**Who and why**
- The buyer is a pool-equipment wholesaler that sells under its own label through dealers and renegotiates the price every year.
- It wants a suction-side pool cleaner: one that crawls over the floor and walls of an inground pool, worked only by the pool pump's suction.
- No electricity in the water.

**Volume and cost**
- 40,000 a year.
- Ex-works cost of at most €30 without hose, tooling spread over three years.

**It must fit**
- Standard 38 mm (1 1/2 inch) sectional hose with a push-on cuff, 12 m long. The hose must not wind up as the cleaner roams.
- Pump supply: up to 95 L/min at 30 to 35 kPa suction, with peaks of 60 kPa. A regulator at the skimmer is supplied separately.

**Performance**
- Crawls at 2 m/min or more, and climbs walls.
- Takes up floor debris 10 mm thick. Beyond the intake, the waterway passes a 22 mm ball.
- Frees itself from steps and ladders, and leaves no marks on a vinyl liner.

**Size, mass, handling**
- In use, without hose: at most 620 mm long, 500 mm wide and 420 mm high, for the dealer's carton and shelf.
- At most 2 kg dry, without hose.
- Owners haul it out by the hose: 100 N along the hose, without damage.

**Environment and life**
- Chlorinated water, grit and full sun.
- Wear parts last one season, about 700 hours.
- The owner fits the hose and replaces wear parts without tools.

The designer's answer:

## What the suction has to do

One supply must move the cleaner, hold it to a wall and carry dirt away. Three cases size it:

- **Crawling.** 2 m/min is 33 mm/s. At about ten steps a second, each step is 3.3 mm.
- **Peak suction.** 60 kPa can act on the waterway's walls.
- **Hauling out.** 100 N runs from the hose through every joint down to the foot.

A season of 700 h at ten beats a second is 25 million beats. Whatever beats must be cheap and easy to change.

## Choosing the drive, the grip and the lean

| Choice | Option | Sized at the brief's limits | Result |
|---|---|---|---|
| Drive | Turbine and wheels | 80 mm wheels turn at 8 rpm; a 1,500 rpm turbine needs about 190:1 gearing in gritty water | Too many pieces for €30 |
| | Pulsing soft tube | Its wall flexes 25 million times a season in the debris path | A costly wear part |
| | One hinged flapper | One moulding on one pin | Chosen |
| Grip | 128 mm sole alone | 7 N of hold needs 540 Pa | Too much for an open intake |
| | Soft disc round the sole | 0.09 m² needs about 78 Pa | Chosen |
| Tube's lean | 30° to the floor | 625 mm long | Over 620 mm |
| | 60° | 440 mm high | Over 420 mm |
| | 45° | 557 mm long, 372 mm high | Chosen |

The 7 N comes from an estimated 3.4 N of weight under water and a friction of 0.5.

When the flapper stops the water, the rigid tube takes the kick. At 65 L/min over 0.39 m that is 1,000 × 0.0011 × 0.39 = 0.43 N s, or 0.3 N s along the floor. With an assumed 4 kg of cleaner and carried water, and 3 N of drag, the step is 0.3² / (2 × 4 × 3) = 3.8 mm. That is little more than the 3.3 mm needed. The step goes with the square of the flow: at 50 L/min it is only 2.2 mm. Either drag must fall or at least 62 L/min must get through, and speed has to be proved in water.

## A flapper that beats by itself

The flapper hangs on a 5 mm pin at the duct's downstream end. At rest its nose lies on the duct's floor, and it swings 11° to the cover. There is no spring. Pressure under its three overhanging lips throws it open, and the jet round its nose draws it shut.

- **Opening torque:** 0.035 N/mm² × 8 mm × 30 mm = 8.4 N at 130 mm, or 1.1 N m. Pin friction takes 45 N × 0.3 × 2.5 mm = 0.03 N m.
- **Pin load:** 0.06 N/mm² × 23.5 × 31 mm = 44 N, taken as 45 N. Bending over 32 mm gives about 15 MPa. The pin's square head stops it turning, so the flapper's hub wears and not the housing.
- **Running gaps:** 1.5 mm from lips to baffle, 0.5 mm beside the head. Behind the head the plate has at least 0.7 mm each side, and it stops 55 mm short of the pin so that grit falls through.
- **Duct wall:** 3.2 mm of ABS, held at the floor and propped by the cover, bows about 0.5 mm over its full height of 55 mm at 60 kPa. The plate's gap is 0.7 mm, and the baffle stiffens the wall beside the head.

Wide open, the flapper leaves 23.5 mm beneath it.

## Foot, disc and ballast

The sole stands on six feet. Between them are inlets 11 mm high and about 24 mm wide at their narrowest, together about 6 × 24 × 11 = 1,580 mm². Two windows above the disc add 2 × 60 × 5.3 = 640 mm² for what floats by.

The disc has 33 upturned fingers and a 113 mm bore. It runs on the pad's 112 mm wall. To fit it, the owner stretches it 13% over the sole. Turning the body on it needs about 7 N × 0.3 × 60 mm = 0.13 N m. The hose end is 320 mm out, so 0.4 N of side pull gives that.

Two stainless bars of 90 × 20 × 10 mm add 2.5 N under water. A 42 cm³ float lifts the hose end by about 0.4 N.

## Letting the hose turn

The swivel runs in two bushes about 84 mm apart. Suction draws its end onto the lower bush, and that onto the clear tube, so these faces seal without a rubber ring. At 35 kPa the seat carries about 37 N; at a friction of 0.15 and a radius of 18 mm, turning takes 0.1 N m. The hose's twist must supply that.

For a 100 N haul:

- Swivel flange on the upper bush: 100 / 133 mm² = 0.75 MPa.
- Cap thread: 100 / 176 mm² = 0.57 MPa.
- Collar nut thread: 100 / 140 mm² = 0.7 MPa.

The rear arm carries the barrel alone and passes through the hollow wing. A web in each half carries its load into the loop below. The barrel is estimated to lift under 3 mm; the lower bush laps the tube by 4.5 mm.

## Shapes that keep the tools simple

At 40,000 a year, steel injection moulds suit the solid plastic pieces. The cost aim settles two points:

- The body is two halves on ten pins, solvent cemented in a stepped lap. Screws would add hundreds of thousands of fastenings a year.
- Inside threads are short: one 340° turn in the collar nut and 80° segments in the barrel. Neither needs an unscrewing core.

Most walls are about 2.5 mm. Straight outside faces mostly have 1° of draft, and cores 0.6°.

| Pieces | Material | Process |
|---|---|---|
| Body halves, collar nut, swivel cap, collar ring | ASA, for sun | Injection moulded |
| Valve housing, chamber cover, weight covers | ABS, shaded by the body | Injection moulded |
| Disc, foot pad, three bumpers, flapper | TPU, from soft (disc) to hard (flapper) | Injection moulded |
| Clear tube, swivel | Copolyester, to show blockages | Injection moulded |
| Seat bush, cap bush | HDPE, as bearings | Injection moulded |
| Float | Closed-cell foam | Foamed in a mould |
| Pivot pin | Stainless 316 | Cold headed |
| Weights | Stainless 316 | Sawn from flat bar, tumbled |

Bought: an EPDM O-ring 36 × 2.5, four 2.9 × 9.5 stainless screws and the hose. There are no cables.

## Building it and opening it again

1. Fit flapper, pin, cover, weights and O-ring to the valve housing.
2. Close the body halves on the float and the front and rear bumpers, and cement them. Stretch on the wing bumper.
3. Put in the clear tube with its ring, slide the housing up from below and screw on the collar nut.
4. Drop in seat bush, swivel and cap bush, and screw on the cap.
5. Snap on the foot pad, stretch on the disc and push on the hose.

The cemented body never opens, so nothing that wears is trapped in it. The collar nut frees the valve housing, whose cover unsnaps over the flapper. The cap frees the swivel and bushes. Worn bumpers pull off from outside.

## Check against the brief

- **40,000 a year:** met for the mouldings: even at 3 minutes a shot, one cavity makes 40,000 in 2,000 h. Assembly time is still to be worked out.
- **€30:** not costed; pieces, assembly and the tooling's share over 120,000 cleaners must be priced before release. The single flapper, cemented seam and short threads serve it.
- **No electricity:** met.
- **38 mm hose:** met; a 25 mm seat tapers from 38 mm. Free turning is to be tested.
- **Pump supply:** at 60 kPa the duct wall should bow about 0.5 mm; that and the other walls are to be tested. Flow is estimated at 50 to 80 L/min, and the regulator passes the rest.
- **2 m/min and climbing:** at 50 L/min the sum gives about 1.3 m/min, a miss; drag must then fall from 3 N to about 2 N, or flow rise to 62 L/min. Speed and climbing are to be tested. The flapper's margin is small: with twice the leak round its head it is expected to hover. Lips and gaps will be tuned on first mouldings.
- **10 mm debris:** the inlets clear it at 11 mm, but the disc's edge lies on the floor and must ride over it. To be tested.
- **22 mm ball:** met with the flapper wide open.
- **Steps, ladders, liner:** soft bumpers and disc; to be tested.
- **Size:** met, 557 × 444 × 372 mm.
- **2 kg:** met on estimate, 1.6 to 1.8 kg; to be weighed.
- **100 N haul:** bearing faces and threads are lightly loaded; the arm and the cuff's grip are to be tested.
- **Sun, chlorine, 700 h:** to be tested. Sole wear lowers the inlets, about 9% for each millimetre. Past 1 mm they no longer clear 10 mm debris; if a season wears off more, the sole and its inlets must be made higher.
- **Service without tools:** met by the layout; the hand forces are to be tested. Only the weights, which don't wear, need a screwdriver.
- **Standing upright:** the wet weight is estimated to act 54 mm from the sole's centre, toward the lean. An inlet lies on that side, so the feet support it only out to about 59 mm. That leaves 5 mm; beyond it only the soft disc steadies the cleaner. The estimate is too rough for that margin: the centre must be worked out from weighed pieces, and the steel bars moved down the tube if it lies further out.

design.py (build123d, millimetres) builds the pieces and their assembly, and ends with product, the parts list, where each made piece names the folder of its shop programs. Its other words: bodies: what moves as one, the first standing still; joins: how the copies of a body hold; joints: a tree, each at 0 in the pose drawn; holds_by: the pair that keeps a setting, or hand, or load; stops: copies that meet at the end of a range; order: each copy with the way it comes from, and how far; show: about six seconds of the product at work; in_place: wound, tied or threaded where it sits; yearly: how many are made in a year; spec: the ratings, loads, sizes and flows of such a product; turn: leaves its place by turning; lead: screwed in along its way; aside: pushed off its place meanwhile. Part 1 of 2:

FILE: design.py
"""Suction-side pool cleaner with one flapper, a fingered disc and a hose swivel."""

import functools
import itertools
import math

from build123d import *


# The tube leans toward +x. "Along" is measured on its axis from above the disc's centre, "up" square to it, toward the handle.
LEAN = 45
AXIS_Z = 37
WALL = 2.5
DRAFT = 1
CORE_DRAFT = 0.6
FACE_CONE = 3  # ring faces that lie along a mould's pull
PLAY = 0.3

# Outer body. Sleeve rows: along, height above the axis, spine on top of that, depth below, half width, fullness below.
SLEEVE = [(-70, 38, 2, 38, 39, 2.6), (-28, 38, 6, 38, 40, 2.6), (14, 38, 10.5, 38, 41, 2.6), (56, 37.5, 9.5, 37.5, 41, 2.6), (98, 37, 7.5, 37, 40.5, 2.6),
          (135, 36.5, 5.5, 36.5, 39, 2.4), (170, 36, 3, 36, 37, 2.2), (205, 35.3, 0, 35.3, 35.3, 2), (238, 29, 0, 29, 29, 2)]
SPINE_HALF = 13
SLEEVE_FOOT_Z, SLEEVE_FOOT_X = 39, 72
# Limb rows: x and z of the inner edge, x and z of the outer edge, half width. Form: fullness inside and outside, place of the widest line.
HANDLE = [(134, 182, 134, 208, 14), (106, 184, 106, 210, 16), (78, 184, 77, 210, 16), (48, 182, 45, 208, 16), (20, 178, 14, 204, 16), (-7, 171, -16, 195, 16.5),
          (-28, 161, -43, 181, 17), (-42, 146, -63, 159, 17.5), (-49, 126, -75, 131, 18), (-49, 104, -76, 103, 18), (-44, 82, -72, 77, 18), (-35, 61, -62, 52, 17.5),
          (-22, 42, -47, 27, 16)]
HANDLE_FORM = (2.4, 1.8, 0.38)
LOOP = [(45, 72, 48, 36, 21), (80, 74, 84, 34, 22), (113, 75, 119, 34, 22), (143, 79, 154, 39, 21.5), (168, 89, 187, 54, 21), (191, 104, 217, 76, 21),
        (211, 123, 243, 102, 21), (228, 146, 262, 132, 21), (242, 172, 273, 164, 20.5), (249, 196, 277, 194, 19.5), (250, 220, 278, 222, 18.5), (248, 245, 277, 251, 17.5),
        (243, 275, 272, 282, 15)]
LOOP_FORM = (2.3, 2.3, 0.45)
# Skirt rows: z, x of the front, of the widest line and of the rear, half width.
SKIRT = [(29, -74, 5, 115, 68.3), (33, -75, 5, 116, 69), (37.5, -73, 5, 113.5, 67), (41.5, -68, 5, 108, 62), (44.5, -60, 6, 100, 54), (47, -52, 8, 90, 47),
         (51, -44, 13, 80, 42.5), (56, -34, 19, 74, 39.5), (62, -23, 25, 72, 36)]
SKIRT_FORM = (2.2, 1.85)
HANDLE_BLEND, LOOP_BLEND, BARREL_BLEND, WING_BLEND, ARM_BLEND, SKIRT_BLEND = 9, 9, 6, 8, 11, 5
# Turned outlines: along, radius.
COLLAR = [(212, 35.6), (228, 34), (242, 30)]
BARREL = [(290, 25.3), (342, 32), (393, 24.8)]
END_ROUND = 2.5
BAND_LINE, CAP_AT, LINE_R = 315, 370, 0.5
# The barrel's lower ribbed band: from, to. The slots' flanks lie along the mould's pull
BAND_SLOTS = (294, 313)
SLOTS_ROUND, SLOT_W, SLOT_DEPTH = 30, 2.4, 1.4
# The flutes of the collar nut and of the swivel cap start here. They run out at the narrow end, which is the way the mould draws
COLLAR_FLUTES, CAP_FLUTES, FLUTE_FLARE = 219, 372.5, 12
PANEL_AT, PANEL_L, PANEL_H, PANEL_R, PANEL_FOOT, PANEL_RISE = (85, 5), 92, 22, 6, 34, 0.5
VENT_X, VENT_Z, VENT_D, VENT_BOSS_D = 112, 210, 3, 8
SPOT_AT, SPOT_D, SPOT_TOP = (262, 252), 7, 18.2

# Wing: its edge in plan, from the sleeve to the tail.
WING_Z, WING_DROOP, WING_T, WING_EDGE_T, WING_HALF = 155, 2, 15, 10, 65
WING = [(101, 40), (106, 49), (115, 57), (130, 60), (152, 60), (180, 56), (210, 47), (238, 37), (256, 28), (269, 17), (275, 0)]
WING_FRONT, WING_SWEEP, ARM_FROM = 98, 6, 205
WING_RIM = [(95, 42), (97, 54), (108, 66), (128, 71.5), (153, 71.5), (183, 66.5), (214, 56.5), (242, 45), (260, 33), (273.5, 19.5), (280, 0)]
WING_BUMPER_H, WING_CROWN = 11, [(0, 1), (0.35, 0.9), (0.7, 0.57), (1, 0.14)]
WING_BARBS = range(118, 251, 22)
BARB_W, BARB_H, BARB_HOOK, BARB_L = 6, 3, 1.3, 4.5

# Bumpers: the seat on the body and the crest, as x and z. Crown: share of the half width, share of the height.
FRONT_SEAT = [(-74, 126), (-69, 143), (-60, 160), (-44, 178), (-24, 190), (2, 199.5), (38, 206), (79, 208.5)]
FRONT_CREST = [(-80, 127), (-78, 147), (-68, 166), (-51, 186), (-28, 200), (0, 209), (37, 214), (79, 214)]
FRONT_HALF = 7.5
# The handle rises to each end of its bumper in a short ramp: foot and crest.
RAMPS = [([(79.4, 204), (85, 204), (92, 204)], [(79.4, 213), (85, 211.2), (92, 209.2)]),
         ([(-70, 113), (-70, 119), (-70.5, 125.1)], [(-75.3, 113), (-77.2, 119), (-79, 126.4)])]
RAMP_CROWN = [(0, 1), (0.4, 0.92), (0.75, 0.68), (1, 0.25)]
REAR_SEAT = [(140, 40), (170, 50), (200, 68), (227, 90), (250, 119), (265, 152), (272, 188), (274, 226), (273, 262)]
SADDLE_CREST = [(141, 35), (172, 44.5), (203.5, 63), (231.5, 86), (255, 116), (271, 150), (278, 187), (280, 226), (279, 262)]
SADDLE_HALF = 14.5
# Raised cheeks on the saddle: from and to, as shares of the seat's length. Between them it flares out over the wing bumper.
CHEEKS, CHEEK_H, CHEEK_CROWN = [(0.01, 0.47), (0.61, 0.86)], 7, [(0, 1), (0.5, 0.95), (0.85, 0.8), (1, 0.55)]
FLARE_SPAN, FLARE_CREST, FLARE_CROWN = (0.595, 0.635), [(277, 147), (277.5, 151), (275.5, 155), (273, 159)], [(0, 1), (0.4, 0.92), (0.75, 0.75), (1, 0.5)]
FIN_CREST = [(141, 22), (172, 34), (204, 50), (234, 73), (259, 103), (278, 141), (290, 184), (303, 237), (316, 290)]
FIN_TOP, FIN_HALF = (284, 268), 4
FIN_RECESS, RECESS_WEB, RECESS_R = [(289, 203), (308, 279), (303, 290), (281, 275), (284, 250)], 3, 2
CROWN = [(0, 1), (0.4, 0.9), (0.75, 0.62), (1, 0.22)]
# Arrow head: y, then from and to along the tube, thickness.
HEAD = [(0, 345, 409, 7.5), (11, 345.2, 404, 7.2), (22, 345.5, 393, 6.8), (31, 345.8, 377, 6.3), (36, 346.2, 362, 5.5), (37.5, 347.5, 354, 3.5)]
HEAD_UP, HEAD_RISE = -47, 4
FRONT_STUDS, REAR_STUDS = (0.07, 0.36, 0.65, 0.93), (0.05, 0.23, 0.41, 0.66, 0.86)  # share of the seat's length
STUD_D, STUD_HEAD_D, STUD_HEAD_T, STUD_PLAY = 5, 7.2, 3.5, 0.1

# Inside the outer body
PIN_ROWS = [(HANDLE, HANDLE_FORM, (1, 4, 7, 9, 11)), (LOOP, LOOP_FORM, (2, 4, 6, 9, 11))]
PIN_D, PIN_L, PIN_PLAY, SOCKET_D = 3.6, 6, 0.1, 7
LAP_W, LAP_H, LAP_PLAY, LAP_STEP = 1.2, 1.5, 0.1, 3  # the seam's stepped lap
RAIL_FROM, RAIL_TO, RAIL_Y, RAIL_T = 55, 120, 26, 2
GUIDE_OUT, GUIDE_T = 7.5, 1.5
RIB_T = 2
ARM_WEB_Z, ARM_WEB_H, ARM_WEB_T, ARM_WEB_Y = 135, 70, 1.2, 4  # across the wing at the arm's root
STUB_R = 29.8  # the sleeve's end, inside the collar nut

# Coarse threads: the start of the first turn, root radius, crest radius, turns
THREAD_PITCH, THREAD_CREST, THREAD_FLANK = 4, 1, 23
NECK_THREAD, CAP_THREAD = (226, 20, 22, 3), (355.5, 25.3, 26.8, 2)
# Inside threads are moulded without an unscrewing core: one turn in the collar nut, two segments in each half of the barrel
NUT_TURN_FROM, NUT_TURN_ARC, SEGMENT_ARC = 370, 340, 80
NUT_CREST_R = 20.9  # the nut's thread passes clear over the O-ring on the neck

# Collar nut. Its teeth click over a pawl on each side of the sleeve's end
NUT_WALL, HUB_R, TOOTH_R, PAWL_R, PAWL_SPAN, CLICK = 3, 25, 1.2, 1.5, (213, 220), 0.35

# Clear tube and collar ring
RING_L, RING_R = 6, 26
TUBE_R, TUBE_BORE_R, TUBE_END = 19.3, 16.7, 298
TUBE_FLANGE_R, TUBE_FLANGE_T = 27, 3.2
BELL_R, BELL_FROM = 22.8, 241  # the tube's end that plugs over the neck
SEAL_BORE, SEAL_CORD, SEAL_AT, GLAND_W, GLAND_DEPTH = 36, 2.5, 244.6, 3.4, 2

# Swivel and hose. Suction draws the swivel's end onto the seat bush, and that onto the tube: the two faces seal the line.
SWIVEL_FLANGE_AT, SWIVEL_FLANGE_R, SWIVEL_BORE_R = 380, 21.6, 17
BUSH_R, BUSH_L, BUSH_LAP, BUSH_PLAY, SEAT_T, END_PLAY = 22.4, 8, 4.5, 0.15, 1.5, 1.2
CAP_FROM, CAP_PILOT_R, CAP_PIP_R = 353.5, 27, 1.2
JOURNAL_R, SHANK_R, WAIST_R, WAIST_AT, BEAD_R, BEAD_AT = 20, 19.3, 18.4, 396, 20, 408
HOSE_D, SPIGOT_END, SPIGOT_TIP_R = 38, 456, 18.6  # cuff seat for 1 1/2 inch pool hose
GRIP_AT, GRIP_RISE, GRIP_RAMP = 439, 0.4, 4  # ring under the cuff
CUFF = [(431, 20.5), (445, 22.6), (456, 23.5), (459, 20)]
HOSE_R, HOSE_ROOT_R, HOSE_PITCH, HOSE_RIBS, HOSE_WALL = 22, 20, 5, 50, 0.8
FLOAT_FROM, FLOAT_TO = 307, 353.2

# Valve housing, inside the body
DUCT_HALF, DUCT_TOP, DUCT_FLOOR, DUCT_RISE_AT, DUCT_END, DUCT_END_FLOOR = 16, 24.5, -30.5, 75, 204, -17.5
DUCT_WALL = 3.2  # stiff enough that 0.6 bar of suction doesn't pinch the flapper
BAFFLE_AT, BAFFLE_EDGE, BAFFLE_LEAN = 52.7, -7, 6
FLANGE_R, FLANGE_Z, FLANGE_T = 57, 28, 3
NECK_BORE_R, NECK_END, SHOULDER_AT, SHOULDER_R = 15.9, 247.5, 220, 27
GUSSET_X, GUSSET_H, GUSSET_Y = -8, 18, 42
# The cover's front edge lies under a rigid hook, which takes the flapper's blow. Two straps at its other end snap over lugs.
HOOK_FROM, HOOK_L, HOOK_H, HOOK_HALF, HOOK_GAP = 12, 4.5, 8, 6, 6
STRAP_AT, STRAP_W, STRAP_T, STRAP_BAR, LUG_W, LUG_UP, LUG_H = 173, 14, 1.7, 3, 7, 10, 1.3
LID_FROM, LID_LIP_FROM, LID_LIP_TO, LID_LIP_H, LID_LIP_T = 44, 74, 182, 3, 1.5

# Flapper, free on the pin at PIVOT. The jet round its nose draws it shut, and the pressure under its lips throws it open again
PIVOT, PIVOT_D, PIVOT_HALF, PIVOT_PLAY = (190, 15), 5, 18.6, 0.05
PIVOT_HEAD, PIVOT_HEAD_T, PIVOT_PAD_W, PIVOT_PAD_T = 6, 2.5, 11, 2  # the square head keeps the pin from turning in the housing
FLAP_HALF, FLAP_R, FLAP_T, FLAP_HUB_D, FLAP_HUB_HALF, FLAP_STROKE = 14.7, 134, 3.5, 11, 15.5, 11
FLAP_HEAD_T, FLAP_NOSE_R, FLAP_LIPS, FLAP_LIP_T, FLAP_LIP_L, FLAP_LIP_PITCH = 4, 4.5, 3, 1.6, 8, 4
FLAP_RIBS, FLAP_RIB_FROM, FLAP_RIB_PITCH, FLAP_RIB_H, FLAP_WEB = 5, 66, 11, 2, 4
FLAP_PLATE_FROM, FLAP_SPINE, FLAP_HEAD_GAP = 55, 9, 0.5

# Side weights in their covers keep the disc down
WEIGHT_L, WEIGHT_H, WEIGHT_T = 90, 20, 10
POD_AT, POD_WALL, POD_PLAY, POD_SCREW_OUT, POD_TAB_W = (85, -3), 2, 0.5, 53, 12
CRUSH_R, CRUSH, CRUSH_PITCH = 1, 0.04, 60
SCREW_D, SCREW_L, SCREW_HEAD_D, SCREW_PILOT, SCREW_BOSSES = 2.9, 9.5, 5.5, 2.3, (8, 6.5)

# Foot pad
SOLE_R, SOLE_T, MOUTH_R = 64, 13, 33
PAD_R, PAD_WALL, PAD_LIP_R, PAD_LIP_Z, PAD_TOP = 56, 3, 62, 26, 34
PAD_LUGS, PAD_LUG_ARC, PAD_GRIP, PAD_BEAD = 6, 20, 3, 2.5
PAD_SLOTS, PAD_SLOT_AT, PAD_SLOT_L, PAD_SLOT_W = 6, 44, 17, 9
# Under the sole, as radius and half width: the inlets, which are as high as the room under the disc, and the hollows of the feet between them
INLET, INLET_H, FOOT_HOLLOW, FOOT_HOLLOW_H = [(28, 11), (68, 23)], 11, [(37, 2.6), (60, 8.2)], 10
PAD_WINDOW_W, PAD_WINDOW_Z, PAD_POST_AT, PAD_TURN = 60, 19.3, 9, -62

# Disc: radius and z of its upper face, from the rim to where the fingers turn up.
DISC_TOP = [(64, 16), (100, 13), (136, 8.3), (172, 2.6)]
DISC_T, RIM_TOP, FINGER_KNEE, FINGER_MID, FINGER_TIP = 2.6, 17, 183, (205, 10.5), (220, 29)
FINGERS, DISC_TURN = 33, 184.7
VALLEY_R, VALLEY_ROUND = 168.5, 2.5
FINGER_SIDE = [(192, 6), (210, 3), (226, 2.2)]  # radius, half width
# Rings of suction relief holes: radius, diameter, finger pitches from the first finger. Every third finger repeats them.
DISC_HOLES = [(79, 5, 0), (114, 4, 0), (125, 4, 1.5), (146, 4, -0.5), (146, 4, 0.5)]
HOLE_BEVEL = 0.8  # on the inner ring

DUCT_OUT = DUCT_HALF + DUCT_WALL
RING_AT = COLLAR[-1][0]
TUBE_FLANGE_AT = RING_AT + RING_L
NECK_R = NECK_THREAD[1]
STUB_END = SHOULDER_AT + 2 * WALL
SWIVEL_FROM = TUBE_END + SEAT_T
CAP_LIP_AT = BARREL[-1][0] - WALL
CAP_BUSH_AT = SWIVEL_FLANGE_AT + WALL + END_PLAY
POD_H = WEIGHT_H + 2 * (POD_WALL + POD_PLAY)
POD_SCREWS = (POD_AT[0] - POD_SCREW_OUT, POD_AT[0] + POD_SCREW_OUT)
POD_TOP = WEIGHT_T + POD_WALL
ARM_WEB_X = (WING_BARBS[-2] + WING_BARBS[-1]) / 2


def sin(angle):
    return math.sin(math.radians(angle))


def cos(angle):
    return math.cos(math.radians(angle))


def tan(angle):
    return math.tan(math.radians(angle))


TUBE = Plane((0, 0, AXIS_Z), (cos(LEAN), 0, sin(LEAN)), (-sin(LEAN), 0, cos(LEAN)))  # x along, z up
ALONG = Plane(TUBE.origin, -TUBE.z_dir, TUBE.x_dir)  # z along, for round pieces
ABOUT_Z = Plane((0, 0, 0), (0, 0, 1), (0, 1, 0))  # x along, in a round piece's own frame
WING_PLANE = Plane((0, 0, WING_Z), (cos(WING_DROOP), 0, -sin(WING_DROOP)), (sin(WING_DROOP), 0, cos(WING_DROOP)))
SKIRT_EDGE = Plane.XY.offset(SKIRT[0][0])
FLOOR = Plane(TUBE.location.inverse())  # the floor, seen from the valve housing
ON_BASE = (Align.CENTER, Align.CENTER, Align.MIN)


def oval(high, low, half, full_high, full_low, spine=0, inset=0, count=24):
    """A closed section, half wide to each side. Fullness 2 is an ellipse, 3 is fuller."""
    def at(angle):
        size, full = (high, full_high) if sin(angle) > 0 else (low, full_low)
        reach = (abs(cos(angle)) ** full + abs(sin(angle)) ** full) ** (-1 / full)
        across = -half * reach * cos(angle)
        return Vector(across, size * reach * sin(angle) + (sin(angle) > 0) * spine * math.exp(-(across / SPINE_HALF) ** 4))

    angles = [360 * k / count for k in range(count)]
    points = [at(a) + (at(a + 0.5) - at(a - 0.5)).normalized().cross(Vector(0, 0, 1)) * inset for a in angles]
    return Wire([Edge.make_spline(points, periodic=True, parameters=list(range(count + 1)))])


def beside(points, gap, count=16):
    """The points of a curve that runs gap to the left of the spline through the given ones."""
    curve = Edge.make_spline([Vector(*p) for p in points])
    return [tuple(curve @ (k / count) + Vector(0, 0, 1).cross(curve % (k / count)) * gap)[:2] for k in range(count + 1)]


def side_outline(y, *runs):
    """A closed outline in x and z at y: a spline through each run of points, and straight lines between the runs."""
    runs = [[Vector(x, y, z) for x, z in run] for run in runs]
    edges = []
    for run, following in zip(runs, runs[1:] + runs[:1]):
        edges += [Edge.make_spline(run)] if len(run) > 1 else []
        edges.append(Edge.make_line(run[-1], following[0]))
    return Wire(edges)


def radius_at(outline, along):
    """The radius of a three-point outline."""
    arc = Edge.make_three_point_arc(*outline)
    centre = arc.arc_center
    return centre.Y + math.sqrt(arc.radius ** 2 - (along - centre.X) ** 2)


def turned(points, plane=Plane.XY):
    """A round body about the plane's x axis, from points (along, radius)."""
    with BuildPart() as part:
        with BuildSketch(Plane(plane.origin, plane.x_dir, -plane.z_dir)):
            Polygon(*points, align=None)
        revolve(axis=Axis(plane.origin, plane.x_dir))
    return part.part


def round_piece(points):
    """A round piece about z, from points (along, radius)."""
    return turned(points, ABOUT_Z)


def along_thread(thread, section, start, arc):
    """A section (radius, height over the thread's middle), swept along a thread's helix about z from the angle start."""
    with BuildPart() as part:
        with BuildSketch(Plane.XZ):
            Polygon(*section, align=None)
        sweep(path=Helix(THREAD_PITCH, THREAD_PITCH * arc / 360, thread[1]), is_frenet=True)
    return Pos(0, 0, thread[0] + THREAD_PITCH * start / 360) * Rot(0, 0, start) * part.part


def thread_half(thread, radius):
    """Half the thickness of an outside thread."""
    return THREAD_CREST / 2 + (thread[2] - radius) * tan(THREAD_FLANK)


def outside_thread(thread):
    root, crest = thread[1] - 0.3, thread[2]
    ridge = [(root, -thread_half(thread, root)), (crest, -THREAD_CREST / 2), (crest, THREAD_CREST / 2), (root, thread_half(thread, root))]
    return [along_thread(thread, ridge, 360 * k, 360) for k in range(thread[3])]


def side_prism(points, half, draft=DRAFT):
    """An outline in x and z, drawn to both sides of y = 0 with draft."""
    with BuildPart() as part:
        with BuildSketch(Plane.XZ):
            Polygon(*points, align=None)
        extrude(amount=half, taper=draft, both=True)
    return part.part


def side_plane(along, up, y):
    """A plane beside the tube's axis, with z pointing outward."""
    return Plane((along, y, up), (1, 0, 0), (0, math.copysign(1, y), 0))


# ---------------------------------------------------------------- outer body

def sleeve(inset):
    return Solid.make_loft([TUBE * (Plane.YZ.offset(along) * oval(high, low, half, 2, full, spine, inset, 40)) for along, high, spine, low, half, full in SLEEVE])


def widest(row, form):
    """Where a limb's row is widest, and the way from its inner to its outer edge."""
    inner, outer = Vector(row[0], 0, row[1]), Vector(row[2], 0, row[3])
    return inner + (outer - inner) * form[2], outer - inner


def limb(rows, form, inset):
    sections = []
    for row in rows:
        centre, way = widest(row, form)
        sections.append(Plane(centre, (0, 1, 0), Vector(0, 1, 0).cross(way)) * oval(way.length * (1 - form[2]), way.length * form[2], row[4], form[1], form[0], inset=inset))
    return Solid.make_loft(sections)


def skirt(inset):
    """The inside sinks further below the outside where the skirt slopes than at its upright edge."""
    sections = []
    for z, front, mid, rear, half in SKIRT:
        drop = inset * min(0.9, 0.2 + (z - SKIRT[0][0]) / 16)
        sections.append(Plane((mid, 0, z - drop), (0, 1, 0), (0, 0, 1)) * oval(mid - front - inset, rear - mid - inset, half - inset, *SKIRT_FORM, count=32))
    return Solid.make_loft(sections)


def bulge(outline, inset, rounded, plane):
    """The form of the collar or of the barrel about the plane's x axis, with the ends that are listed rounded."""
    first, last = outline[0][0] + inset, outline[-1][0] - inset
    with BuildPart() as part:
        with BuildSketch(Plane(plane.origin, plane.x_dir, -plane.z_dir)) as sketch:
            with BuildLine():
                arc = ThreePointArc(*[(along, radius_at(outline, along) - inset) for along in (first, outline[1][0], last)])
                Polyline(arc @ 1, (last, 0), (first, 0), arc @ 0)
            make_face()
            corners = sketch.vertices().filter_by(lambda v: v.Y > 1).sort_by(Axis.X)
            fillet([corners[k] for k in rounded], max(END_ROUND - inset, 0.8))
        revolve(axis=Axis(plane.origin, plane.x_dir))
    return part.part


def band_slots(outline, first, last, skip):
    """The slots of the barrel's lower band on the +y side; they fade toward the seam."""
    slots, middle = [], (first + last) / 2
    rise = (radius_at(outline, last) - radius_at(outline, first)) / 2
    for k in range(1 + skip, SLOTS_ROUND // 2):
        angle = 360 * k / SLOTS_ROUND - 90
        floor = radius_at(outline, middle) - SLOT_DEPTH * min(1, 0.4 + cos(angle))
        spread, lean = math.copysign(math.degrees(SLOT_W / 2 / floor), angle), math.copysign(tan(3), angle)
        near, far = (Vector(middle, floor * cos(a), floor * sin(a)) for a in (angle - spread, angle + spread))
        way = Vector(last - middle, rise * cos(angle), rise * sin(angle))
        corners = [near, far, far + Vector(0, cos(angle), sin(angle) + lean) * 3, near + Vector(0, 1, -lean) * 5]
        slots.append(TUBE * Solid.extrude(Face(Wire.make_polygon([p - way for p in corners])), way * 2))
    return slots


def both_sides(points):
    return points + [(x, -y) for x, y in points[-2::-1]]


@functools.cache
def wing_edge(gap=0):
    """The wing's edge on the +y side and back on the other, gap outside it."""
    return beside(both_sides(WING), gap, 40)


def wing_offcut(inset):
    """What is trimmed off the wing's blank."""
    edge = wing_edge(-inset)
    front, rear, wide = WING[0][0] - 10, WING[-1][0] + 50, WING_HALF + 15
    with BuildPart() as part:
        with BuildSketch(WING_PLANE):
            with BuildLine():
                Spline(*edge)
                Polyline(edge[0], (front, edge[0][1]), (front, wide), (rear, wide), (rear, -wide), (front, -wide), (front, edge[-1][1]), edge[-1])
            make_face()
        extrude(amount=WING_T / 2 + ARM_BLEND + WALL, both=True)
    return part.part


def wing(inset):
    """The crowned wing with its blend to the sleeve, before its edge is trimmed."""
    with BuildPart() as part:
        with BuildSketch(Plane(WING_PLANE.origin, WING_PLANE.y_dir, WING_PLANE.x_dir).offset(20)):
            with BuildLine():
                for side in (1, -1):
                    edge, crown = side * (WING_EDGE_T / 2 - inset), side * (WING_T / 2 - inset)
                    ThreePointArc((-WING_HALF, edge), (0, crown), (WING_HALF, edge))
                    Line((side * WING_HALF, edge), (side * WING_HALF, -edge))
            make_face()
        extrude(amount=WING[-1][0] + 15)
        add(sleeve(inset + 0.4))
        fillet(part.edges(Select.NEW), WING_BLEND + inset)
        with BuildSketch(WING_PLANE):  # it keeps its -y side only round the arm
            front, rear, wide = WING_FRONT + inset, WING[-1][0] + 45, WING_HALF + 5
            Polygon((front, -3), (ARM_FROM - 7, -3), (ARM_FROM - 7, -wide), (rear, -wide), (rear, wide), (front + wide * tan(WING_SWEEP), wide), align=None)
        extrude(amount=28, both=True, mode=Mode.INTERSECT)
    return part.part


def seat_cut(seat, inset, outward):
    """All that lies outside a bumper's seat, with draft."""
    outlines = []
    for y in (-1, 30):
        gap = inset + STUD_PLAY / 2 + y * tan(CORE_DRAFT)
        curve = Edge.make_spline([Vector(*p) for p in beside(seat, -outward * gap)])
        ends = [curve @ u + curve % u * (2 * u - 1) * (gap + 0.1) for u in (0, 1)]
        run = [tuple(p)[:2] for p in (ends[0], *(curve @ (k / 16) for k in range(1, 16)), ends[1])]
        outlines.append(side_outline(y, run, beside(run, outward * 20)[::-1]))
    return Solid.make_loft(outlines, ruled=True)


def collar_room(inset):
    """What the collar nut takes off the sleeve: it leaves a shoulder and a stub."""
    step, end, wide, stub = COLLAR[0][0] - 2 * PLAY - inset, STUB_END - inset, COLLAR[0][1] + PLAY, STUB_R - inset
    return turned([(end + SHOULDER_R * tan(FACE_CONE), 0), (end + (SHOULDER_R - stub) * tan(FACE_CONE), stub), (step + (wide - stub) * tan(FACE_CONE), stub), (step, wide),
                   (step + 6, wide + 10), (TUBE_FLANGE_AT, wide + 10), (TUBE_FLANGE_AT, 0)], TUBE)


@functools.cache
def body_form(inset):
    """The +y half of the outer body as a solid, or with an inset the room in it."""
    with BuildPart() as part:
        add(sleeve(inset))
        add(limb(HANDLE, HANDLE_FORM, inset))
        fillet(part.edges(Select.NEW), HANDLE_BLEND)
        add(limb(LOOP, LOOP_FORM, inset))
        fillet(part.edges(Select.NEW), LOOP_BLEND + inset)
        add(bulge(BARREL, inset, (0,), TUBE))
        fillet(part.edges(Select.NEW), BARREL_BLEND + inset)
        add(wing(inset))
        fillet(part.edges(Select.NEW).filter_by(lambda e: e.bounding_box().min.X > ARM_FROM), ARM_BLEND + inset)
        split(bisect_by=Plane.XZ, keep=Keep.BOTTOM)
        with Locations((SLEEVE_FOOT_X, 0, SLEEVE_FOOT_Z)):
            Box(200, 120, 100, align=(Align.MAX, Align.CENTER, Align.MAX), mode=Mode.SUBTRACT)
        add([wing_offcut(inset), seat_cut(FRONT_SEAT, inset, 1), seat_cut(REAR_SEAT, inset, -1)], mode=Mode.SUBTRACT)
        add([collar_room(inset), bore(CAP_AT - inset, SPIGOT_END, BARREL[1][1])], mode=Mode.SUBTRACT)
        add(skirt(inset).split(Plane.XZ, Keep.BOTTOM))
        fillet(part.edges(Select.NEW).filter_by(lambda e: e.center().Y > 1), SKIRT_BLEND + inset)
    return part.part


def studs_along(seat, shares, outward):
    """A plane for each stud of a bumper, on its seat, with x pointing into the body."""
    curve = Edge.make_spline([Vector(x, 0, z) for x, z in seat])
    return [Plane(curve @ share, (curve % share).cross(Vector(0, -outward, 0)), curve % share) for share in shares]


STUDS = studs_along(FRONT_SEAT, FRONT_STUDS, 1), studs_along(REAR_SEAT, REAR_STUDS, -1)


def wing_half_at(x, gap=0):
    edge = wing_edge(gap)
    (x0, y0), (x1, y1) = next(pair for pair in zip(edge, edge[1:]) if pair[1][0] > x)
    return y0 + (y1 - y0) * (x - x0) / (x1 - x0)


def tube_radius(along):
    return TUBE_R - (along - TUBE_FLANGE_AT) * tan(CORE_DRAFT)


def rib(outline, middle, inner):
    """A ring rib, thinnest at its bore."""
    outer = radius_at(outline, middle) - 0.6 * WALL
    flare = (outer - inner) * tan(FACE_CONE)
    return turned([(middle - RIB_T / 2, inner), (middle - RIB_T / 2 - flare, outer), (middle + RIB_T / 2 + flare, outer), (middle + RIB_T / 2, inner)], TUBE)


def bore(first, last, radius):
    return turned([(first, 0), (first, radius), (last, radius), (last, 0)], TUBE)


@functools.cache
def body_skin():
    """The outside of the +y half: the side panel, the ramps, the ribbed band, the barrel's lines, the pawl, the spot on the arm and the vent's boss."""
    with BuildPart() as panel:
        with BuildSketch(Plane(TUBE.location * side_plane(*PANEL_AT, PANEL_FOOT).location)):
            RectangleRounded(PANEL_L, PANEL_H, PANEL_R)
        extrude(amount=9, taper=20)
        add(sleeve(-PANEL_RISE), mode=Mode.INTERSECT)
    with BuildPart() as part:
        add(body_form(0))
        add([panel.part, *[crowned(foot, crest, FRONT_HALF, 0, RAMP_CROWN).split(Plane.XZ, Keep.BOTTOM) for foot, crest in RAMPS]])
        ring = TUBE * Pos(BAND_LINE) * Rot(0, 90, 0) * Rot(0, 0, 45) * Solid.make_torus(radius_at(BARREL, BAND_LINE) + 0.1, LINE_R, major_angle=140)
        add([*band_slots(BARREL, *BAND_SLOTS, skip=2), ring], mode=Mode.SUBTRACT)
        line = TUBE * Edge.make_three_point_arc(*[(along, radius_at(BARREL, along) + 0.2) for along in (BAND_LINE, BARREL[1][0], CAP_AT + 1)])
        with BuildSketch(Plane(line @ 0, TUBE.z_dir, line % 0)):
            Circle(LINE_R)
        sweep(path=line, mode=Mode.SUBTRACT)
        first, last = PAWL_SPAN
        add(turned([(first, 0), (first + 0.5, PAWL_R), (last - 2, PAWL_R), (last, 0.5), (last, 0)], TUBE).moved(Pos(0, STUB_R + PLAY + CLICK - PAWL_R, 0)))
        with BuildSketch(Plane.XZ.offset(-SPOT_TOP)):
            with Locations(SPOT_AT):
                Circle(SPOT_D / 2)
        extrude(amount=2 * WALL, taper=-20)
        with BuildSketch(Plane.XZ):
            with Locations((VENT_X, VENT_Z)):
                Polygon((0, -WALL), (VENT_BOSS_D / 2, -WALL), (VENT_BOSS_D / 2, 1.5), (VENT_BOSS_D / 2 - 1.5, 3), (0, 3), align=None)
        revolve(axis=Axis((VENT_X, 0, 0), (0, 0, 1)), revolution_arc=180)
    return part.part


@functools.cache
def body_room():
    """The room in the +y half, less its rails, the arm's web and the rib that carries the seat bush."""
    with BuildPart() as fittings:
        add(rib(BARREL, SWIVEL_FROM + BUSH_L / 2, BUSH_R + BUSH_PLAY))
        # Rails on both sides of a weight's cover keep the valve housing from turning.
        with BuildSketch(Plane(TUBE.origin + Vector(0, RAIL_Y, 0), TUBE.x_dir, (0, 1, 0))):
            with Locations(*[((RAIL_FROM + RAIL_TO) / 2, -POD_AT[1] + side * (POD_H / 2 + RAIL_T / 2 + 2 * PLAY)) for side in (1, -1)]):
                Rectangle(RAIL_TO - RAIL_FROM, RAIL_T)
        extrude(amount=16, taper=-CORE_DRAFT)
        # Two guides over its top take a knock from the side off the neck's thread.
        with BuildSketch(Plane(TUBE.origin + Vector(0, DUCT_OUT + POD_TOP + 2 * PLAY, 0), TUBE.x_dir, (0, 1, 0))):
            with Locations(*[((RAIL_FROM + RAIL_TO) / 2, -POD_AT[1] + side * GUIDE_OUT) for side in (1, -1)]):
                Rectangle(RAIL_TO - RAIL_FROM, GUIDE_T)
        extrude(amount=10, taper=-CORE_DRAFT)
        # A web carries the hose's pull from the arm through the hollow wing into the loop. Air and water pass it at the seam.
        with BuildSketch(Plane.XZ.offset(-ARM_WEB_Y)):
            with Locations((ARM_WEB_X, ARM_WEB_Z)):
                Rectangle(ARM_WEB_T, ARM_WEB_H)
        extrude(amount=-WING_HALF, taper=-CORE_DRAFT)
    with BuildPart() as part:
        add(body_form(WALL))
        add(fittings.part, mode=Mode.SUBTRACT)
        split(bisect_by=SKIRT_EDGE)
    return part.part


def body_openings():
    """The bores for the neck, the tube and the cap, the notches for the cap's pips and for the bumpers' studs and barbs, and the air vent."""
    with BuildPart() as part:
        add([bore(STUB_END - 2 * WALL, STUB_END + 4, NECK_THREAD[2] + 2 * PLAY), bore(BARREL[0][0] - 4, BARREL[0][0] + 1.2 * WALL, TUBE_R + PLAY),
             bore(CAP_AT - 2 * WALL, CAP_AT + 4, CAP_PILOT_R + BUSH_PLAY)])
        add(bore(CAP_AT - 1.2 * WALL, CAP_AT + 4, 2 * CAP_PIP_R).moved(Pos(0, CAP_PILOT_R + 2 * BUSH_PLAY + CLICK - 2 * CAP_PIP_R, 0)))
        add([turned([(-3, 0), (-3, STUD_D / 2 + STUD_PLAY), (6, STUD_D / 2 + STUD_PLAY), (6, 0)], plane) for plane in STUDS[0] + STUDS[1]])
        with Locations((VENT_X, 0, VENT_Z)):
            Cylinder(VENT_D / 2, 12, rotation=(0, 0, -90))
        for x in WING_BARBS:
            with BuildSketch(Plane(WING_PLANE.from_local_coords((x, wing_half_at(x) - 3 * WALL, 0)), WING_PLANE.x_dir, (0, 1, 0))):
                Rectangle(BARB_W + 2 * PLAY, BARB_H + 2 * PLAY)
            extrude(amount=4.5 * WALL, taper=CORE_DRAFT)
    return part.part


def hollowed(skin, room, open_at):
    """The wall between a skin and the room in it. Both end on the same planes, where a rim joins them."""
    def on(plane, shape):
        return [f for f in shape.faces().filter_by(plane) if abs(plane.to_local_coords(f.center()).Z) < 0.001]

    flat = [f for plane in open_at for shape in (skin, room) for f in on(plane, shape)]
    rims = [rim for plane in open_at for face in on(plane, skin) for rim in face.cut(*on(plane, room)).faces()]
    return Solid(Shell([f for f in skin.faces() + room.faces() if f not in flat] + rims))


@functools.cache
def body_shell():
    with BuildPart() as part:
        add(hollowed(body_skin(), body_room(), (Plane.XZ, SKIRT_EDGE)))
        add(body_openings(), mode=Mode.SUBTRACT)
    return part.part


def pin_posts(sockets):
    """The posts that locate the halves on each other: sockets in one, pins in the other."""
    posts = []
    for rows, form, numbers in PIN_ROWS:
        for k in numbers:
            height, hole = rows[k][4] - WALL / 2, PIN_D / 2 + PIN_PLAY
            if sockets:
                outline = [(0, hole), (0, SOCKET_D / 2 - 0.3), (height, SOCKET_D / 2), (height, 0), (height - 2, 0), (height - 2, hole - 0.15)]
            else:
                outline = [(-PIN_L, 0), (-PIN_L, PIN_D / 2 - 0.6), (1 - PIN_L, PIN_D / 2 - 0.05), (0, PIN_D / 2), (height, PIN_D / 2 + 0.25), (height, 0)]
            posts.append(turned(outline, Plane(widest(rows[k], form)[0], (0, 1, 0), (0, 0, 1))))
    return posts


@functools.cache
def seam_runs():
    """The stretches of the seam between its corners and openings: points of the wall's inner edge, each with the way into the wall."""
    def free(point):
        along, _, up = TUBE.to_local_coords(point)
        gaps = [plane.origin for plane in STUDS[0] + STUDS[1]] + [Vector(VENT_X, 0, VENT_Z)]
        on_end = abs(up) < BARREL[1][1] + 3 and (COLLAR[0][0] - 2 * WALL < along < BARREL[0][0] + 2 * WALL or along > CAP_THREAD[0])
        return point.Z > SKIRT[1][0] and not on_end and all((point - gap).length > STUD_HEAD_D for gap in gaps)

    runs = []
    for face in body_form(WALL).faces().filter_by(Plane.XZ).group_by(Axis.Y)[0]:
        for edge in face.edges():
            count = max(round(edge.length / LAP_STEP), 1)
            spots = [(edge @ ((k + 0.5) / count), (edge % ((k + 0.5) / count)).cross(Vector(0, 1, 0))) for k in range(count)]
            way = -1 if face.is_inside(spots[count // 2][0] + spots[count // 2][1]) else 1
            runs += [[(point, normal * way) for point, normal in run] for kept, run in itertools.groupby(spots, lambda spot: free(spot[0])) if kept]
    return [run for run in runs if len(run) > 3]


def seam_laps(sockets):
    """The seam's step, run by run: a rebate in the socket half, and on the pin half the tongue that is cemented into it."""
    inner, outer, low, high, longer = (-LAP_W, LAP_W + LAP_PLAY, -1, LAP_H + LAP_PLAY, 0.5) if sockets else (LAP_PLAY, LAP_W, -LAP_H, PLAY, 0)
    laps = []
    for run in seam_runs():
        ends = {k: (run[k][0] - run[near][0]).normalized() * longer for k, near in ((0, 1), (len(run) - 1, -2))}
        sides = [[tuple(point + normal * gap + ends.get(k, Vector()))[::2] for k, (point, normal) in enumerate(run)] for gap in (inner, outer)]
        laps.append(Solid.extrude(Face(side_outline(low, sides[0], sides[1][::-1])), (0, high - low, 0)))
    return laps


def barrel_segments(side):
    """The inside thread of the barrel's half on that side of y = 0. Its lower flank bears on the cap's thread."""
    tip, bend, root = CAP_THREAD[1] + PLAY, CAP_THREAD[2] + PLAY, radius_at(BARREL, CAP_AT)
    back, flare = THREAD_PITCH - thread_half(CAP_THREAD, tip) - 2 * PLAY, tan(FACE_CONE)
    section = [(tip, thread_half(CAP_THREAD, tip)), (bend, thread_half(CAP_THREAD, bend)), (root, thread_half(CAP_THREAD, bend) - (root - bend) * flare),
               (root, back + (root - tip) * flare), (tip, back)]
    return [ALONG.location * along_thread(CAP_THREAD, section, 360 * k + 180 - 90 * side - SEGMENT_ARC / 2, SEGMENT_ARC) for k in range(CAP_THREAD[3])]


def make_socket_half():
    with BuildPart() as part:
        add(body_shell())
        add(seam_laps(sockets=True), mode=Mode.SUBTRACT)
        add(pin_posts(sockets=True) + barrel_segments(1))
    return part.part


def make_pin_half():
    with BuildPart() as part:
        add(body_shell())
        add(pin_posts(sockets=False) + seam_laps(sockets=False))
        mirror(about=Plane.XZ, mode=Mode.REPLACE)
        add(barrel_segments(-1))
    return part.part


# ---------------------------------------------------------------- bumpers

def crowned(seat, crest, half, taper, crown=CROWN, count=12):
    """A strip on its seat that rises to the crest in the middle; its ends draw in by taper toward the sides."""
    base, top = (Edge.make_spline([Vector(*p) for p in run]) for run in (seat, crest))
    sections = []
    for across, height in [(-a, h) for a, h in crown[:0:-1]] + crown:
        short = taper * across ** 2 / base.length
        shares = [short + (1 - 2 * short) * k / count for k in range(count + 1)]
        sections.append(side_outline(across * half, [tuple(base @ u)[:2] for u in shares], [tuple(base @ u + (top @ u - base @ u) * height)[:2] for u in shares[::-1]]))
    return Solid.make_loft(sections)


def studs(planes, half):
    """Studs that the two halves of the body close on. A worn bumper pulls out, and the cones of a new one push in."""
    neck = WALL + 3 * STUD_PLAY
    return [turned([(-1, 0), (-1, STUD_D / 2), (neck, STUD_D / 2), (neck, half), (neck + 0.8, half), (neck + STUD_HEAD_T, STUD_D / 2 - 0.5), (neck + STUD_HEAD_T, 0)], plane) for plane in planes]


def make_front_bumper():
    with BuildPart() as part:
        add(crowned(FRONT_SEAT, FRONT_CREST, FRONT_HALF, 3))
        add(studs(STUDS[0], STUD_HEAD_D / 2))
    return part.part


def arrow_head():
    sections = []
    for y, first, last, thick in [(-y, *rest) for y, *rest in HEAD[:0:-1]] + HEAD:
        with BuildSketch() as section:
            with Locations(((first + last) / 2 - HEAD[0][1], 0)):
                SlotOverall(last - first, thick)
        sections.append(TUBE * Pos(HEAD[0][1], y, HEAD_UP) * Rot(0, -HEAD_RISE, 0) * Rot(90, 0, 0) * section.wire())
    return Solid.make_loft(sections)


def over_seat(span, height, count):
    """Points at a height over a span of the rear bumper's seat."""
    curve = Edge.make_spline([Vector(*p) for p in REAR_SEAT])
    shares = [span[0] + (span[1] - span[0]) * k / count for k in range(count + 1)]
    return [tuple(curve @ u + (curve % u).cross(Vector(0, 0, height)))[:2] for u in shares]


def make_rear_bumper():
    with BuildPart() as fin:
        spine = beside(REAR_SEAT, -2.5)[:-1]
        add(Solid.make_loft([side_outline(y * FIN_HALF, beside(FIN_CREST, drop), [FIN_TOP], spine[::-1]) for y, drop in ((-1, 3), (-0.85, 1.3), (-0.45, 0.3), (0, 0), (0.45, 0.3), (0.85, 1.3), (1, 3))], ruled=True))
        for side in (1, -1):
            with BuildSketch(Plane.XZ.offset(side * (FIN_HALF + 0.5))) as recess:
                Polygon(*FIN_RECESS, align=None)
                fillet(recess.vertices(), RECESS_R)
            extrude(amount=-side * (FIN_HALF + 0.5 - RECESS_WEB / 2), taper=20, mode=Mode.SUBTRACT)
    with BuildPart() as part:
        add(crowned(REAR_SEAT, SADDLE_CREST, SADDLE_HALF, 1))
        for span in CHEEKS:
            add(crowned(over_seat(span, 0.5, 6), over_seat(span, CHEEK_H, 6), SADDLE_HALF - 0.4, 4, CHEEK_CROWN))
        add(crowned(over_seat(FLARE_SPAN, 0.8, 3), FLARE_CREST, SADDLE_HALF - 0.8, 1, FLARE_CROWN))
        add([fin.part, arrow_head(), *studs(STUDS[1], STUD_HEAD_D / 2)])
        # The wing bumper crosses in this notch.
        with BuildSketch(WING_PLANE):
            Polygon((320, -40), (320, 40), *[p for p in wing_edge() if abs(p[1]) < 30], align=None)
        extrude(amount=WING_BUMPER_H / 2 + STUD_PLAY, both=True, mode=Mode.SUBTRACT)
    return part.part


def make_wing_bumper():
    with BuildPart() as part:
        add(Rot(-90, 0, 0) * crowned(wing_edge(STUD_PLAY), both_sides(WING_RIM), WING_BUMPER_H / 2, 1.5, WING_CROWN, 40))
        with BuildSketch():
            for x in WING_BARBS:
                # Each hook follows the inside of the wing's wall.
                sides = [[(x + way * BARB_W / 2, wing_half_at(x + way * BARB_W / 2) + 2),
                          *[(x + way * u, wing_half_at(x + way * u, -WALL) - PLAY) for u in (BARB_W / 2, BARB_W / 2 + PLAY + BARB_HOOK)],
                          (x + way * (BARB_W / 2 - 1), wing_half_at(x, -WALL) - PLAY - BARB_L)] for way in (1, -1)]
                Polygon(*sides[0][::-1], *sides[1], align=None)
            mirror(about=Plane.XZ)
        extrude(amount=BARB_H / 2, both=True)
    return part.part


# ---------------------------------------------------------------- collar nut, clear tube and swivel, along z

def flutes(outline, first):
    """Finger grooves of even depth all round, from first to the outline's end."""
    floor, mouth, last = SLOT_W / 2 - SLOT_DEPTH * tan(FLUTE_FLARE), SLOT_W / 2 + SLOT_DEPTH * tan(FLUTE_FLARE), outline[-1][0] + 0.5
    section = [(-SLOT_DEPTH, -floor), (SLOT_DEPTH, -mouth), (SLOT_DEPTH, mouth), (-SLOT_DEPTH, floor)]
    flute = Solid.make_loft([Wire.make_polygon([(radius_at(outline, along) + x, y, along) for x, y in section]) for along in (first, (first + last) / 2, last)])
    return [flute.rotate(Axis.Z, 360 * k / SLOTS_ROUND) for k in range(SLOTS_ROUND)]

def nut_hollow():
    """The room between the collar nut's hub and its fluted wall, less the teeth."""
    first, top = COLLAR[0][0] - 1, RING_AT - WALL
    foot = STUB_END + (SHOULDER_R - HUB_R) * tan(FACE_CONE)
    with BuildPart() as part:
        with BuildSketch(ABOUT_Z):
            with BuildLine():
                arc = ThreePointArc(*[(along, radius_at(COLLAR, along) - NUT_WALL) for along in (first, COLLAR[1][0], top)])
                Polyline(arc @ 1, (top, HUB_R + PLAY), (foot, HUB_R), (foot + HUB_R * tan(FACE_CONE), 0), (first, 0), arc @ 0)
            make_face()
        revolve(axis=Axis.Z)
        with BuildSketch(Plane.XY.offset(PAWL_SPAN[0])):
            with PolarLocations(STUB_R + PLAY + 2 * TOOTH_R, SLOTS_ROUND):
                SlotOverall(4 * TOOTH_R, 2 * TOOTH_R)
        extrude(amount=top - PAWL_SPAN[0], taper=-CORE_DRAFT, mode=Mode.SUBTRACT)
    return part.part


def make_collar_nut():
    """It draws the housing's shoulder up against the sleeve's end, and holds the body's halves together there."""
    inner, mouth = NECK_THREAD[2] + PLAY, BELL_R + PLAY
    with BuildPart() as part:
        add(bulge(COLLAR, 0, (1,), ABOUT_Z))
        add([nut_hollow(), *flutes(COLLAR, COLLAR_FLUTES)], mode=Mode.SUBTRACT)
        add(round_piece([(STUB_END - 1, 0), (STUB_END - 1, inner + 0.8), (STUB_END + 1, inner + 0.06), (NECK_THREAD[0] + THREAD_PITCH, inner), (BELL_FROM - 2, inner + 0.1),
                         (BELL_FROM - 1, mouth), (RING_AT + 1, mouth + 0.1), (RING_AT + 1, 0)]), mode=Mode.SUBTRACT)
        tip, root = (thread_half(NECK_THREAD, radius) for radius in (NUT_CREST_R, inner + 0.2))  # the upper flank bears on the neck's thread, the lower has play
        add(along_thread(NECK_THREAD, [(NUT_CREST_R, tip + PLAY - THREAD_PITCH), (inner + 0.2, root + PLAY - THREAD_PITCH), (inner + 0.2, -root), (NUT_CREST_R, -tip)],
                         NUT_TURN_FROM, NUT_TURN_ARC))
    return part.part


def make_clear_tube():
    top, bell, end = TUBE_FLANGE_AT + TUBE_FLANGE_T, NECK_R + PLAY, tube_radius(TUBE_END)
    return round_piece([
        (BELL_FROM, bell + 0.6), (BELL_FROM, BELL_R - 0.1), (TUBE_FLANGE_AT, BELL_R), (TUBE_FLANGE_AT, TUBE_FLANGE_R), (top - 1, TUBE_FLANGE_R), (top, TUBE_FLANGE_R - 1),
        (top, TUBE_R + 1), (top + 1, TUBE_R), (TUBE_END - 0.5, end), (TUBE_END, end - 0.4), (TUBE_END, end - TUBE_R + TUBE_BORE_R), (TUBE_FLANGE_AT, TUBE_BORE_R),
        (TUBE_FLANGE_AT, bell - 0.03), (BELL_FROM + 1.2, bell + 0.03)])


def make_collar_ring():
    inner = BELL_R + PLAY / 2
    return round_piece([(0, inner + 0.1), (0, RING_R - 0.1), (RING_L, RING_R), (RING_L, inner)])


def make_seat_bush():
    """It caps the clear tube. The swivel's lower journal runs in it, and the swivel's end on its web."""
    first, last, tube, journal = TUBE_END - BUSH_LAP, SWIVEL_FROM + BUSH_L, tube_radius(TUBE_END) + BUSH_PLAY / 2, JOURNAL_R + PLAY
    web = tube_radius(TUBE_END) - TUBE_R + TUBE_BORE_R
    return round_piece([(first, tube + 0.6), (first, BUSH_R - 0.5), (first + 0.8, BUSH_R - 0.05), (SWIVEL_FROM, BUSH_R), (last, BUSH_R - 0.08), (last, journal + 0.6), (last - 0.8, journal + 0.04),
                        (SWIVEL_FROM, journal - 0.04), (SWIVEL_FROM, web), (TUBE_END, web), (TUBE_END, tube), (first + 0.8, tube + 0.05)])


def make_cap_bush():
    """The swivel's upper journal runs in it, and its end takes the hose's pull."""
    length, journal = CAP_LIP_AT - CAP_BUSH_AT, JOURNAL_R + PLAY
    return round_piece([(0, journal + 0.3), (0, BUSH_R + 0.04), (length - 0.4, BUSH_R - 0.04), (length, BUSH_R - 0.4), (length, journal - 0.04), (0.4, journal + 0.04)])


def cap_bore():
    """The room in the swivel cap, from its lip down."""
    seat = BUSH_R + BUSH_PLAY / 2
    mouth = seat + (CAP_LIP_AT - CAP_FROM) * tan(DRAFT)
    return [(BARREL[-1][0], JOURNAL_R + 2 * PLAY), (CAP_LIP_AT, JOURNAL_R + 2 * PLAY), (CAP_LIP_AT, seat), (CAP_FROM + 0.6, mouth), (CAP_FROM, mouth + 0.5)]


def make_swivel_cap():
    """The barrel's upper ribbed band. It screws in until its two pips click home; with it off, the swivel and both bushes draw out."""
    root, pilot = CAP_THREAD[1], CAP_AT - WALL
    with BuildPart() as part:
        add(bulge(BARREL, 0, (1,), ABOUT_Z))
        split(bisect_by=Plane.XY.offset(CAP_AT))
        chamfer(part.edges().sort_by(Axis.Z)[0], LINE_R)
        add(flutes(BARREL, CAP_FLUTES), mode=Mode.SUBTRACT)
        add(round_piece([(CAP_FROM, 0), (CAP_FROM, root - 0.5), (CAP_FROM + 0.5, root), (pilot - 0.5, root), (pilot + 0.3, CAP_PILOT_R), (CAP_AT, CAP_PILOT_R), (CAP_AT, 0)]))
        add(outside_thread(CAP_THREAD))
        pip = round_piece([(pilot + 0.4, 0), (pilot + 0.4, CAP_PIP_R - 0.6), (pilot + 1.2, CAP_PIP_R), (CAP_AT, CAP_PIP_R), (CAP_AT, 0)])
        add([Pos(0, side * (CAP_PILOT_R + BUSH_PLAY + CLICK - CAP_PIP_R)) * pip for side in (1, -1)])
        add(round_piece([(BARREL[-1][0], 0), *cap_bore(), (CAP_FROM, 0)]), mode=Mode.SUBTRACT)
    return part.part


def swivel_bore():
    """The room in the swivel, which one core forms from below."""
    return [(SPIGOT_END, SWIVEL_BORE_R - (SPIGOT_END - SWIVEL_FROM) * tan(CORE_DRAFT)), (SWIVEL_FROM, SWIVEL_BORE_R)]


def cuff_seat():
    """The spigot's taper, with the ring that the hose's cuff is stretched over."""
    def radius(along):
        return HOSE_D / 2 - (HOSE_D / 2 - SPIGOT_TIP_R) * (along - CUFF[0][0]) / (SPIGOT_END - 1 - CUFF[0][0])

    steps = ((CUFF[0][0], 0), (GRIP_AT - GRIP_RISE, 0), (GRIP_AT, GRIP_RISE), (GRIP_AT + GRIP_RAMP, 0), (SPIGOT_END - 1, 0))
    return [(along, radius(along) + rise) for along, rise in steps]


def make_swivel():
    top, journal, cone = SWIVEL_FLANGE_AT + WALL, SWIVEL_FROM + BUSH_L + 2, (SWIVEL_FLANGE_R - SHANK_R) * tan(FACE_CONE)
    return round_piece([
        (SWIVEL_FROM, JOURNAL_R - 0.5), (SWIVEL_FROM + 0.8, JOURNAL_R), (journal, JOURNAL_R), (journal + 2, SHANK_R), (SWIVEL_FLANGE_AT, SHANK_R),
        (SWIVEL_FLANGE_AT + cone, SWIVEL_FLANGE_R), (top, SWIVEL_FLANGE_R), (top, JOURNAL_R), (WAIST_AT, JOURNAL_R), (WAIST_AT + 2.5, WAIST_R),
        (BEAD_AT - 2, WAIST_R), (BEAD_AT - 0.6, BEAD_R), (BEAD_AT + 0.6, BEAD_R), (BEAD_AT + 1.6, HOSE_D / 2), *cuff_seat(),
        (SPIGOT_END, SPIGOT_TIP_R - 0.8), *swivel_bore()])


def float_bore():
    """The seat bush passes through it."""
    return [(FLOAT_TO, BUSH_R + PLAY + (FLOAT_TO - FLOAT_FROM) * tan(CORE_DRAFT)), (FLOAT_FROM, BUSH_R + PLAY)]


def make_float():
    """Closed-cell foam in the barrel: it lifts the hose end, against the weights."""
    inside = float_bore()
    with BuildPart() as part:
        with BuildSketch(ABOUT_Z):
            with BuildLine():
                arc = ThreePointArc(*[(along, radius_at(BARREL, along) - WALL - PLAY / 2) for along in (FLOAT_FROM, BARREL[1][0], inside[0][0])])
                Polyline(arc @ 1, *inside, arc @ 0)
            make_face()
        revolve(axis=Axis.Z)
    return part.part


def make_hose():
    """The end of the hose, with its female cuff as it sits, stretched by 2%."""
    start = CUFF[-1][0]
    end = start + HOSE_RIBS * HOSE_PITCH
    with BuildPart() as part:
        with BuildSketch(ABOUT_Z):
            with BuildLine():
                ThreePointArc(CUFF[0], CUFF[1], CUFF[2])
                Line(CUFF[2], CUFF[3])
                for k in range(HOSE_RIBS):
                    at = start + k * HOSE_PITCH
                    Line((at, HOSE_ROOT_R), (at + 1, HOSE_ROOT_R))
                    ThreePointArc((at + 1, HOSE_ROOT_R), (at + 0.5 + HOSE_PITCH / 2, HOSE_R), (at + HOSE_PITCH, HOSE_ROOT_R))
                Polyline((end, HOSE_ROOT_R), (end, HOSE_ROOT_R - HOSE_WALL), (start, HOSE_ROOT_R - HOSE_WALL), *cuff_seat()[::-1], CUFF[0])
            make_face()
        revolve(axis=Axis.Z)
    return part.part


def make_neck_seal():
    """The O-ring in the neck's groove. The tube's bell squeezes it by a fifth."""
    with BuildPart() as part:
        Torus((SEAL_BORE + SEAL_CORD) / 2, SEAL_CORD / 2)
    return part.part


# ---------------------------------------------------------------- valve housing and what it carries: x along, z up

def baffle_at(up):
    return BAFFLE_AT + (DUCT_TOP - up) * tan(BAFFLE_LEAN)


def duct_section(gap=0, pivot=0):
    """The channel as y and up, gap inside its drafted walls, with up measured from the height pivot."""
    half = [(DUCT_HALF - gap - (DUCT_TOP + 1 - up) * tan(CORE_DRAFT), up - pivot) for up in (DUCT_FLOOR - 1, DUCT_TOP + 1)]
    return half + [(-y, up) for y, up in half[::-1]]


def pin_slot(side):
    """The seat for one end of the pivot pin, as along and up: square for its head (side -1), round for its tip."""
    along, up = PIVOT
    half = (PIVOT_D if side > 0 else PIVOT_HEAD) / 2 + PIVOT_PLAY
    wide = half + (DUCT_TOP + 1 - up) * tan(CORE_DRAFT)
    with BuildSketch() as slot:
        Polygon((along - half, up), (along + half, up), (along + wide, DUCT_TOP + 1), (along - wide, DUCT_TOP + 1), align=None)
        with Locations(PIVOT):
            if side > 0:
                Circle(half)
            else:
                Rectangle(2 * half, 2 * half)
    return slot.sketch


def channel_core():
    """The flapper's channel and the slots for its pin, open at the top."""
    top = DUCT_TOP + 1
    with BuildPart() as part:
        with BuildSketch(Plane.XZ):
            Polygon((baffle_at(DUCT_FLOOR), DUCT_FLOOR), (DUCT_RISE_AT, DUCT_FLOOR), (DUCT_END - 0.6, DUCT_END_FLOOR), (DUCT_END, top), (baffle_at(top), top), align=None)
        extrude(amount=DUCT_OUT, both=True)
        with BuildSketch(Plane.YZ):
            Polygon(*duct_section(), align=None)
        extrude(amount=SHOULDER_AT, mode=Mode.INTERSECT)
        for side in (1, -1):
            extrude(Plane.XZ * pin_slot(side), amount=PIVOT_HALF + 1, dir=(0, side, 0))
        with BuildSketch(Plane.YZ):
            Polygon((-PIVOT_HALF + PLAY, DUCT_FLOOR - 1), (PIVOT_HALF - PLAY, DUCT_FLOOR - 1), (PIVOT_HALF + PLAY, top), (-PIVOT_HALF - PLAY, top), align=None)
        extrude(amount=SHOULDER_AT, mode=Mode.INTERSECT)
    return part.part


def mouth_core():
    """The way in from the flange, to the baffle and under it."""
    half, floor = DUCT_HALF - 0.6, DUCT_FLOOR + 0.1
    with BuildPart() as part:
        with BuildSketch(Plane.YZ.offset(baffle_at(DUCT_FLOOR) + 1)):
            Polygon((-half, floor), (half, floor), (half, DUCT_TOP - WALL - 0.6), (-half, DUCT_TOP - WALL - 0.6), align=None)
        extrude(amount=-110, taper=-CORE_DRAFT)
        with BuildSketch(Plane.XZ):
            Polygon((baffle_at(BAFFLE_EDGE) - WALL, BAFFLE_EDGE + 0.1), (baffle_at(BAFFLE_EDGE), BAFFLE_EDGE), (baffle_at(DUCT_FLOOR - 3), DUCT_FLOOR - 3), (DUCT_RISE_AT, DUCT_FLOOR - 3),
                    (DUCT_RISE_AT, DUCT_TOP), (BAFFLE_AT - WALL, DUCT_TOP), align=None)
        extrude(amount=DUCT_OUT, both=True, mode=Mode.SUBTRACT)
    return part.part


def neck_core(end=NECK_END + 1):
    throat = DUCT_HALF - 0.8
    return turned([(DUCT_END - 1, 0), (DUCT_END - 1, throat), (DUCT_END + WALL, throat + 0.1), (DUCT_END + WALL + 2, NECK_BORE_R),
                   (end, NECK_BORE_R + (end - DUCT_END - WALL - 2) * tan(CORE_DRAFT)), (end, 0)])


def fork_core():
    """The gap between the two prongs of the hook."""
    with BuildPart() as part:
        with BuildSketch(Plane.XY.offset(DUCT_TOP + 1)):
            with Locations((HOOK_FROM + 6, 0)):
                Rectangle(LID_FROM + HOOK_L - HOOK_FROM - 4, HOOK_GAP, align=(Align.MIN, Align.CENTER))
        extrude(amount=HOOK_H + 4, taper=-DRAFT)
    return part.part


def flange():
    """The round flange that carries the foot pad, as it stands over the floor. Its top falls away to both sides, for draft."""
    top, wide = FLANGE_Z + FLANGE_T, FLANGE_R + 1
    with BuildPart() as part:
        with BuildSketch(Plane.XY.offset(FLANGE_Z)):
            Circle(FLANGE_R)
        extrude(amount=FLANGE_T + 1)
        chamfer(part.edges().sort_by(Axis.Z)[0], 0.8)
        with BuildSketch(Plane.YZ):
            Polygon((0, top), (wide, top - wide * tan(CORE_DRAFT)), (wide, top + 2), (-wide, top + 2), (-wide, top - wide * tan(CORE_DRAFT)), align=None)
        extrude(amount=wide, both=True, mode=Mode.SUBTRACT)
    return part.part


LID_SEAT = LID_FROM + HOOK_L + 1
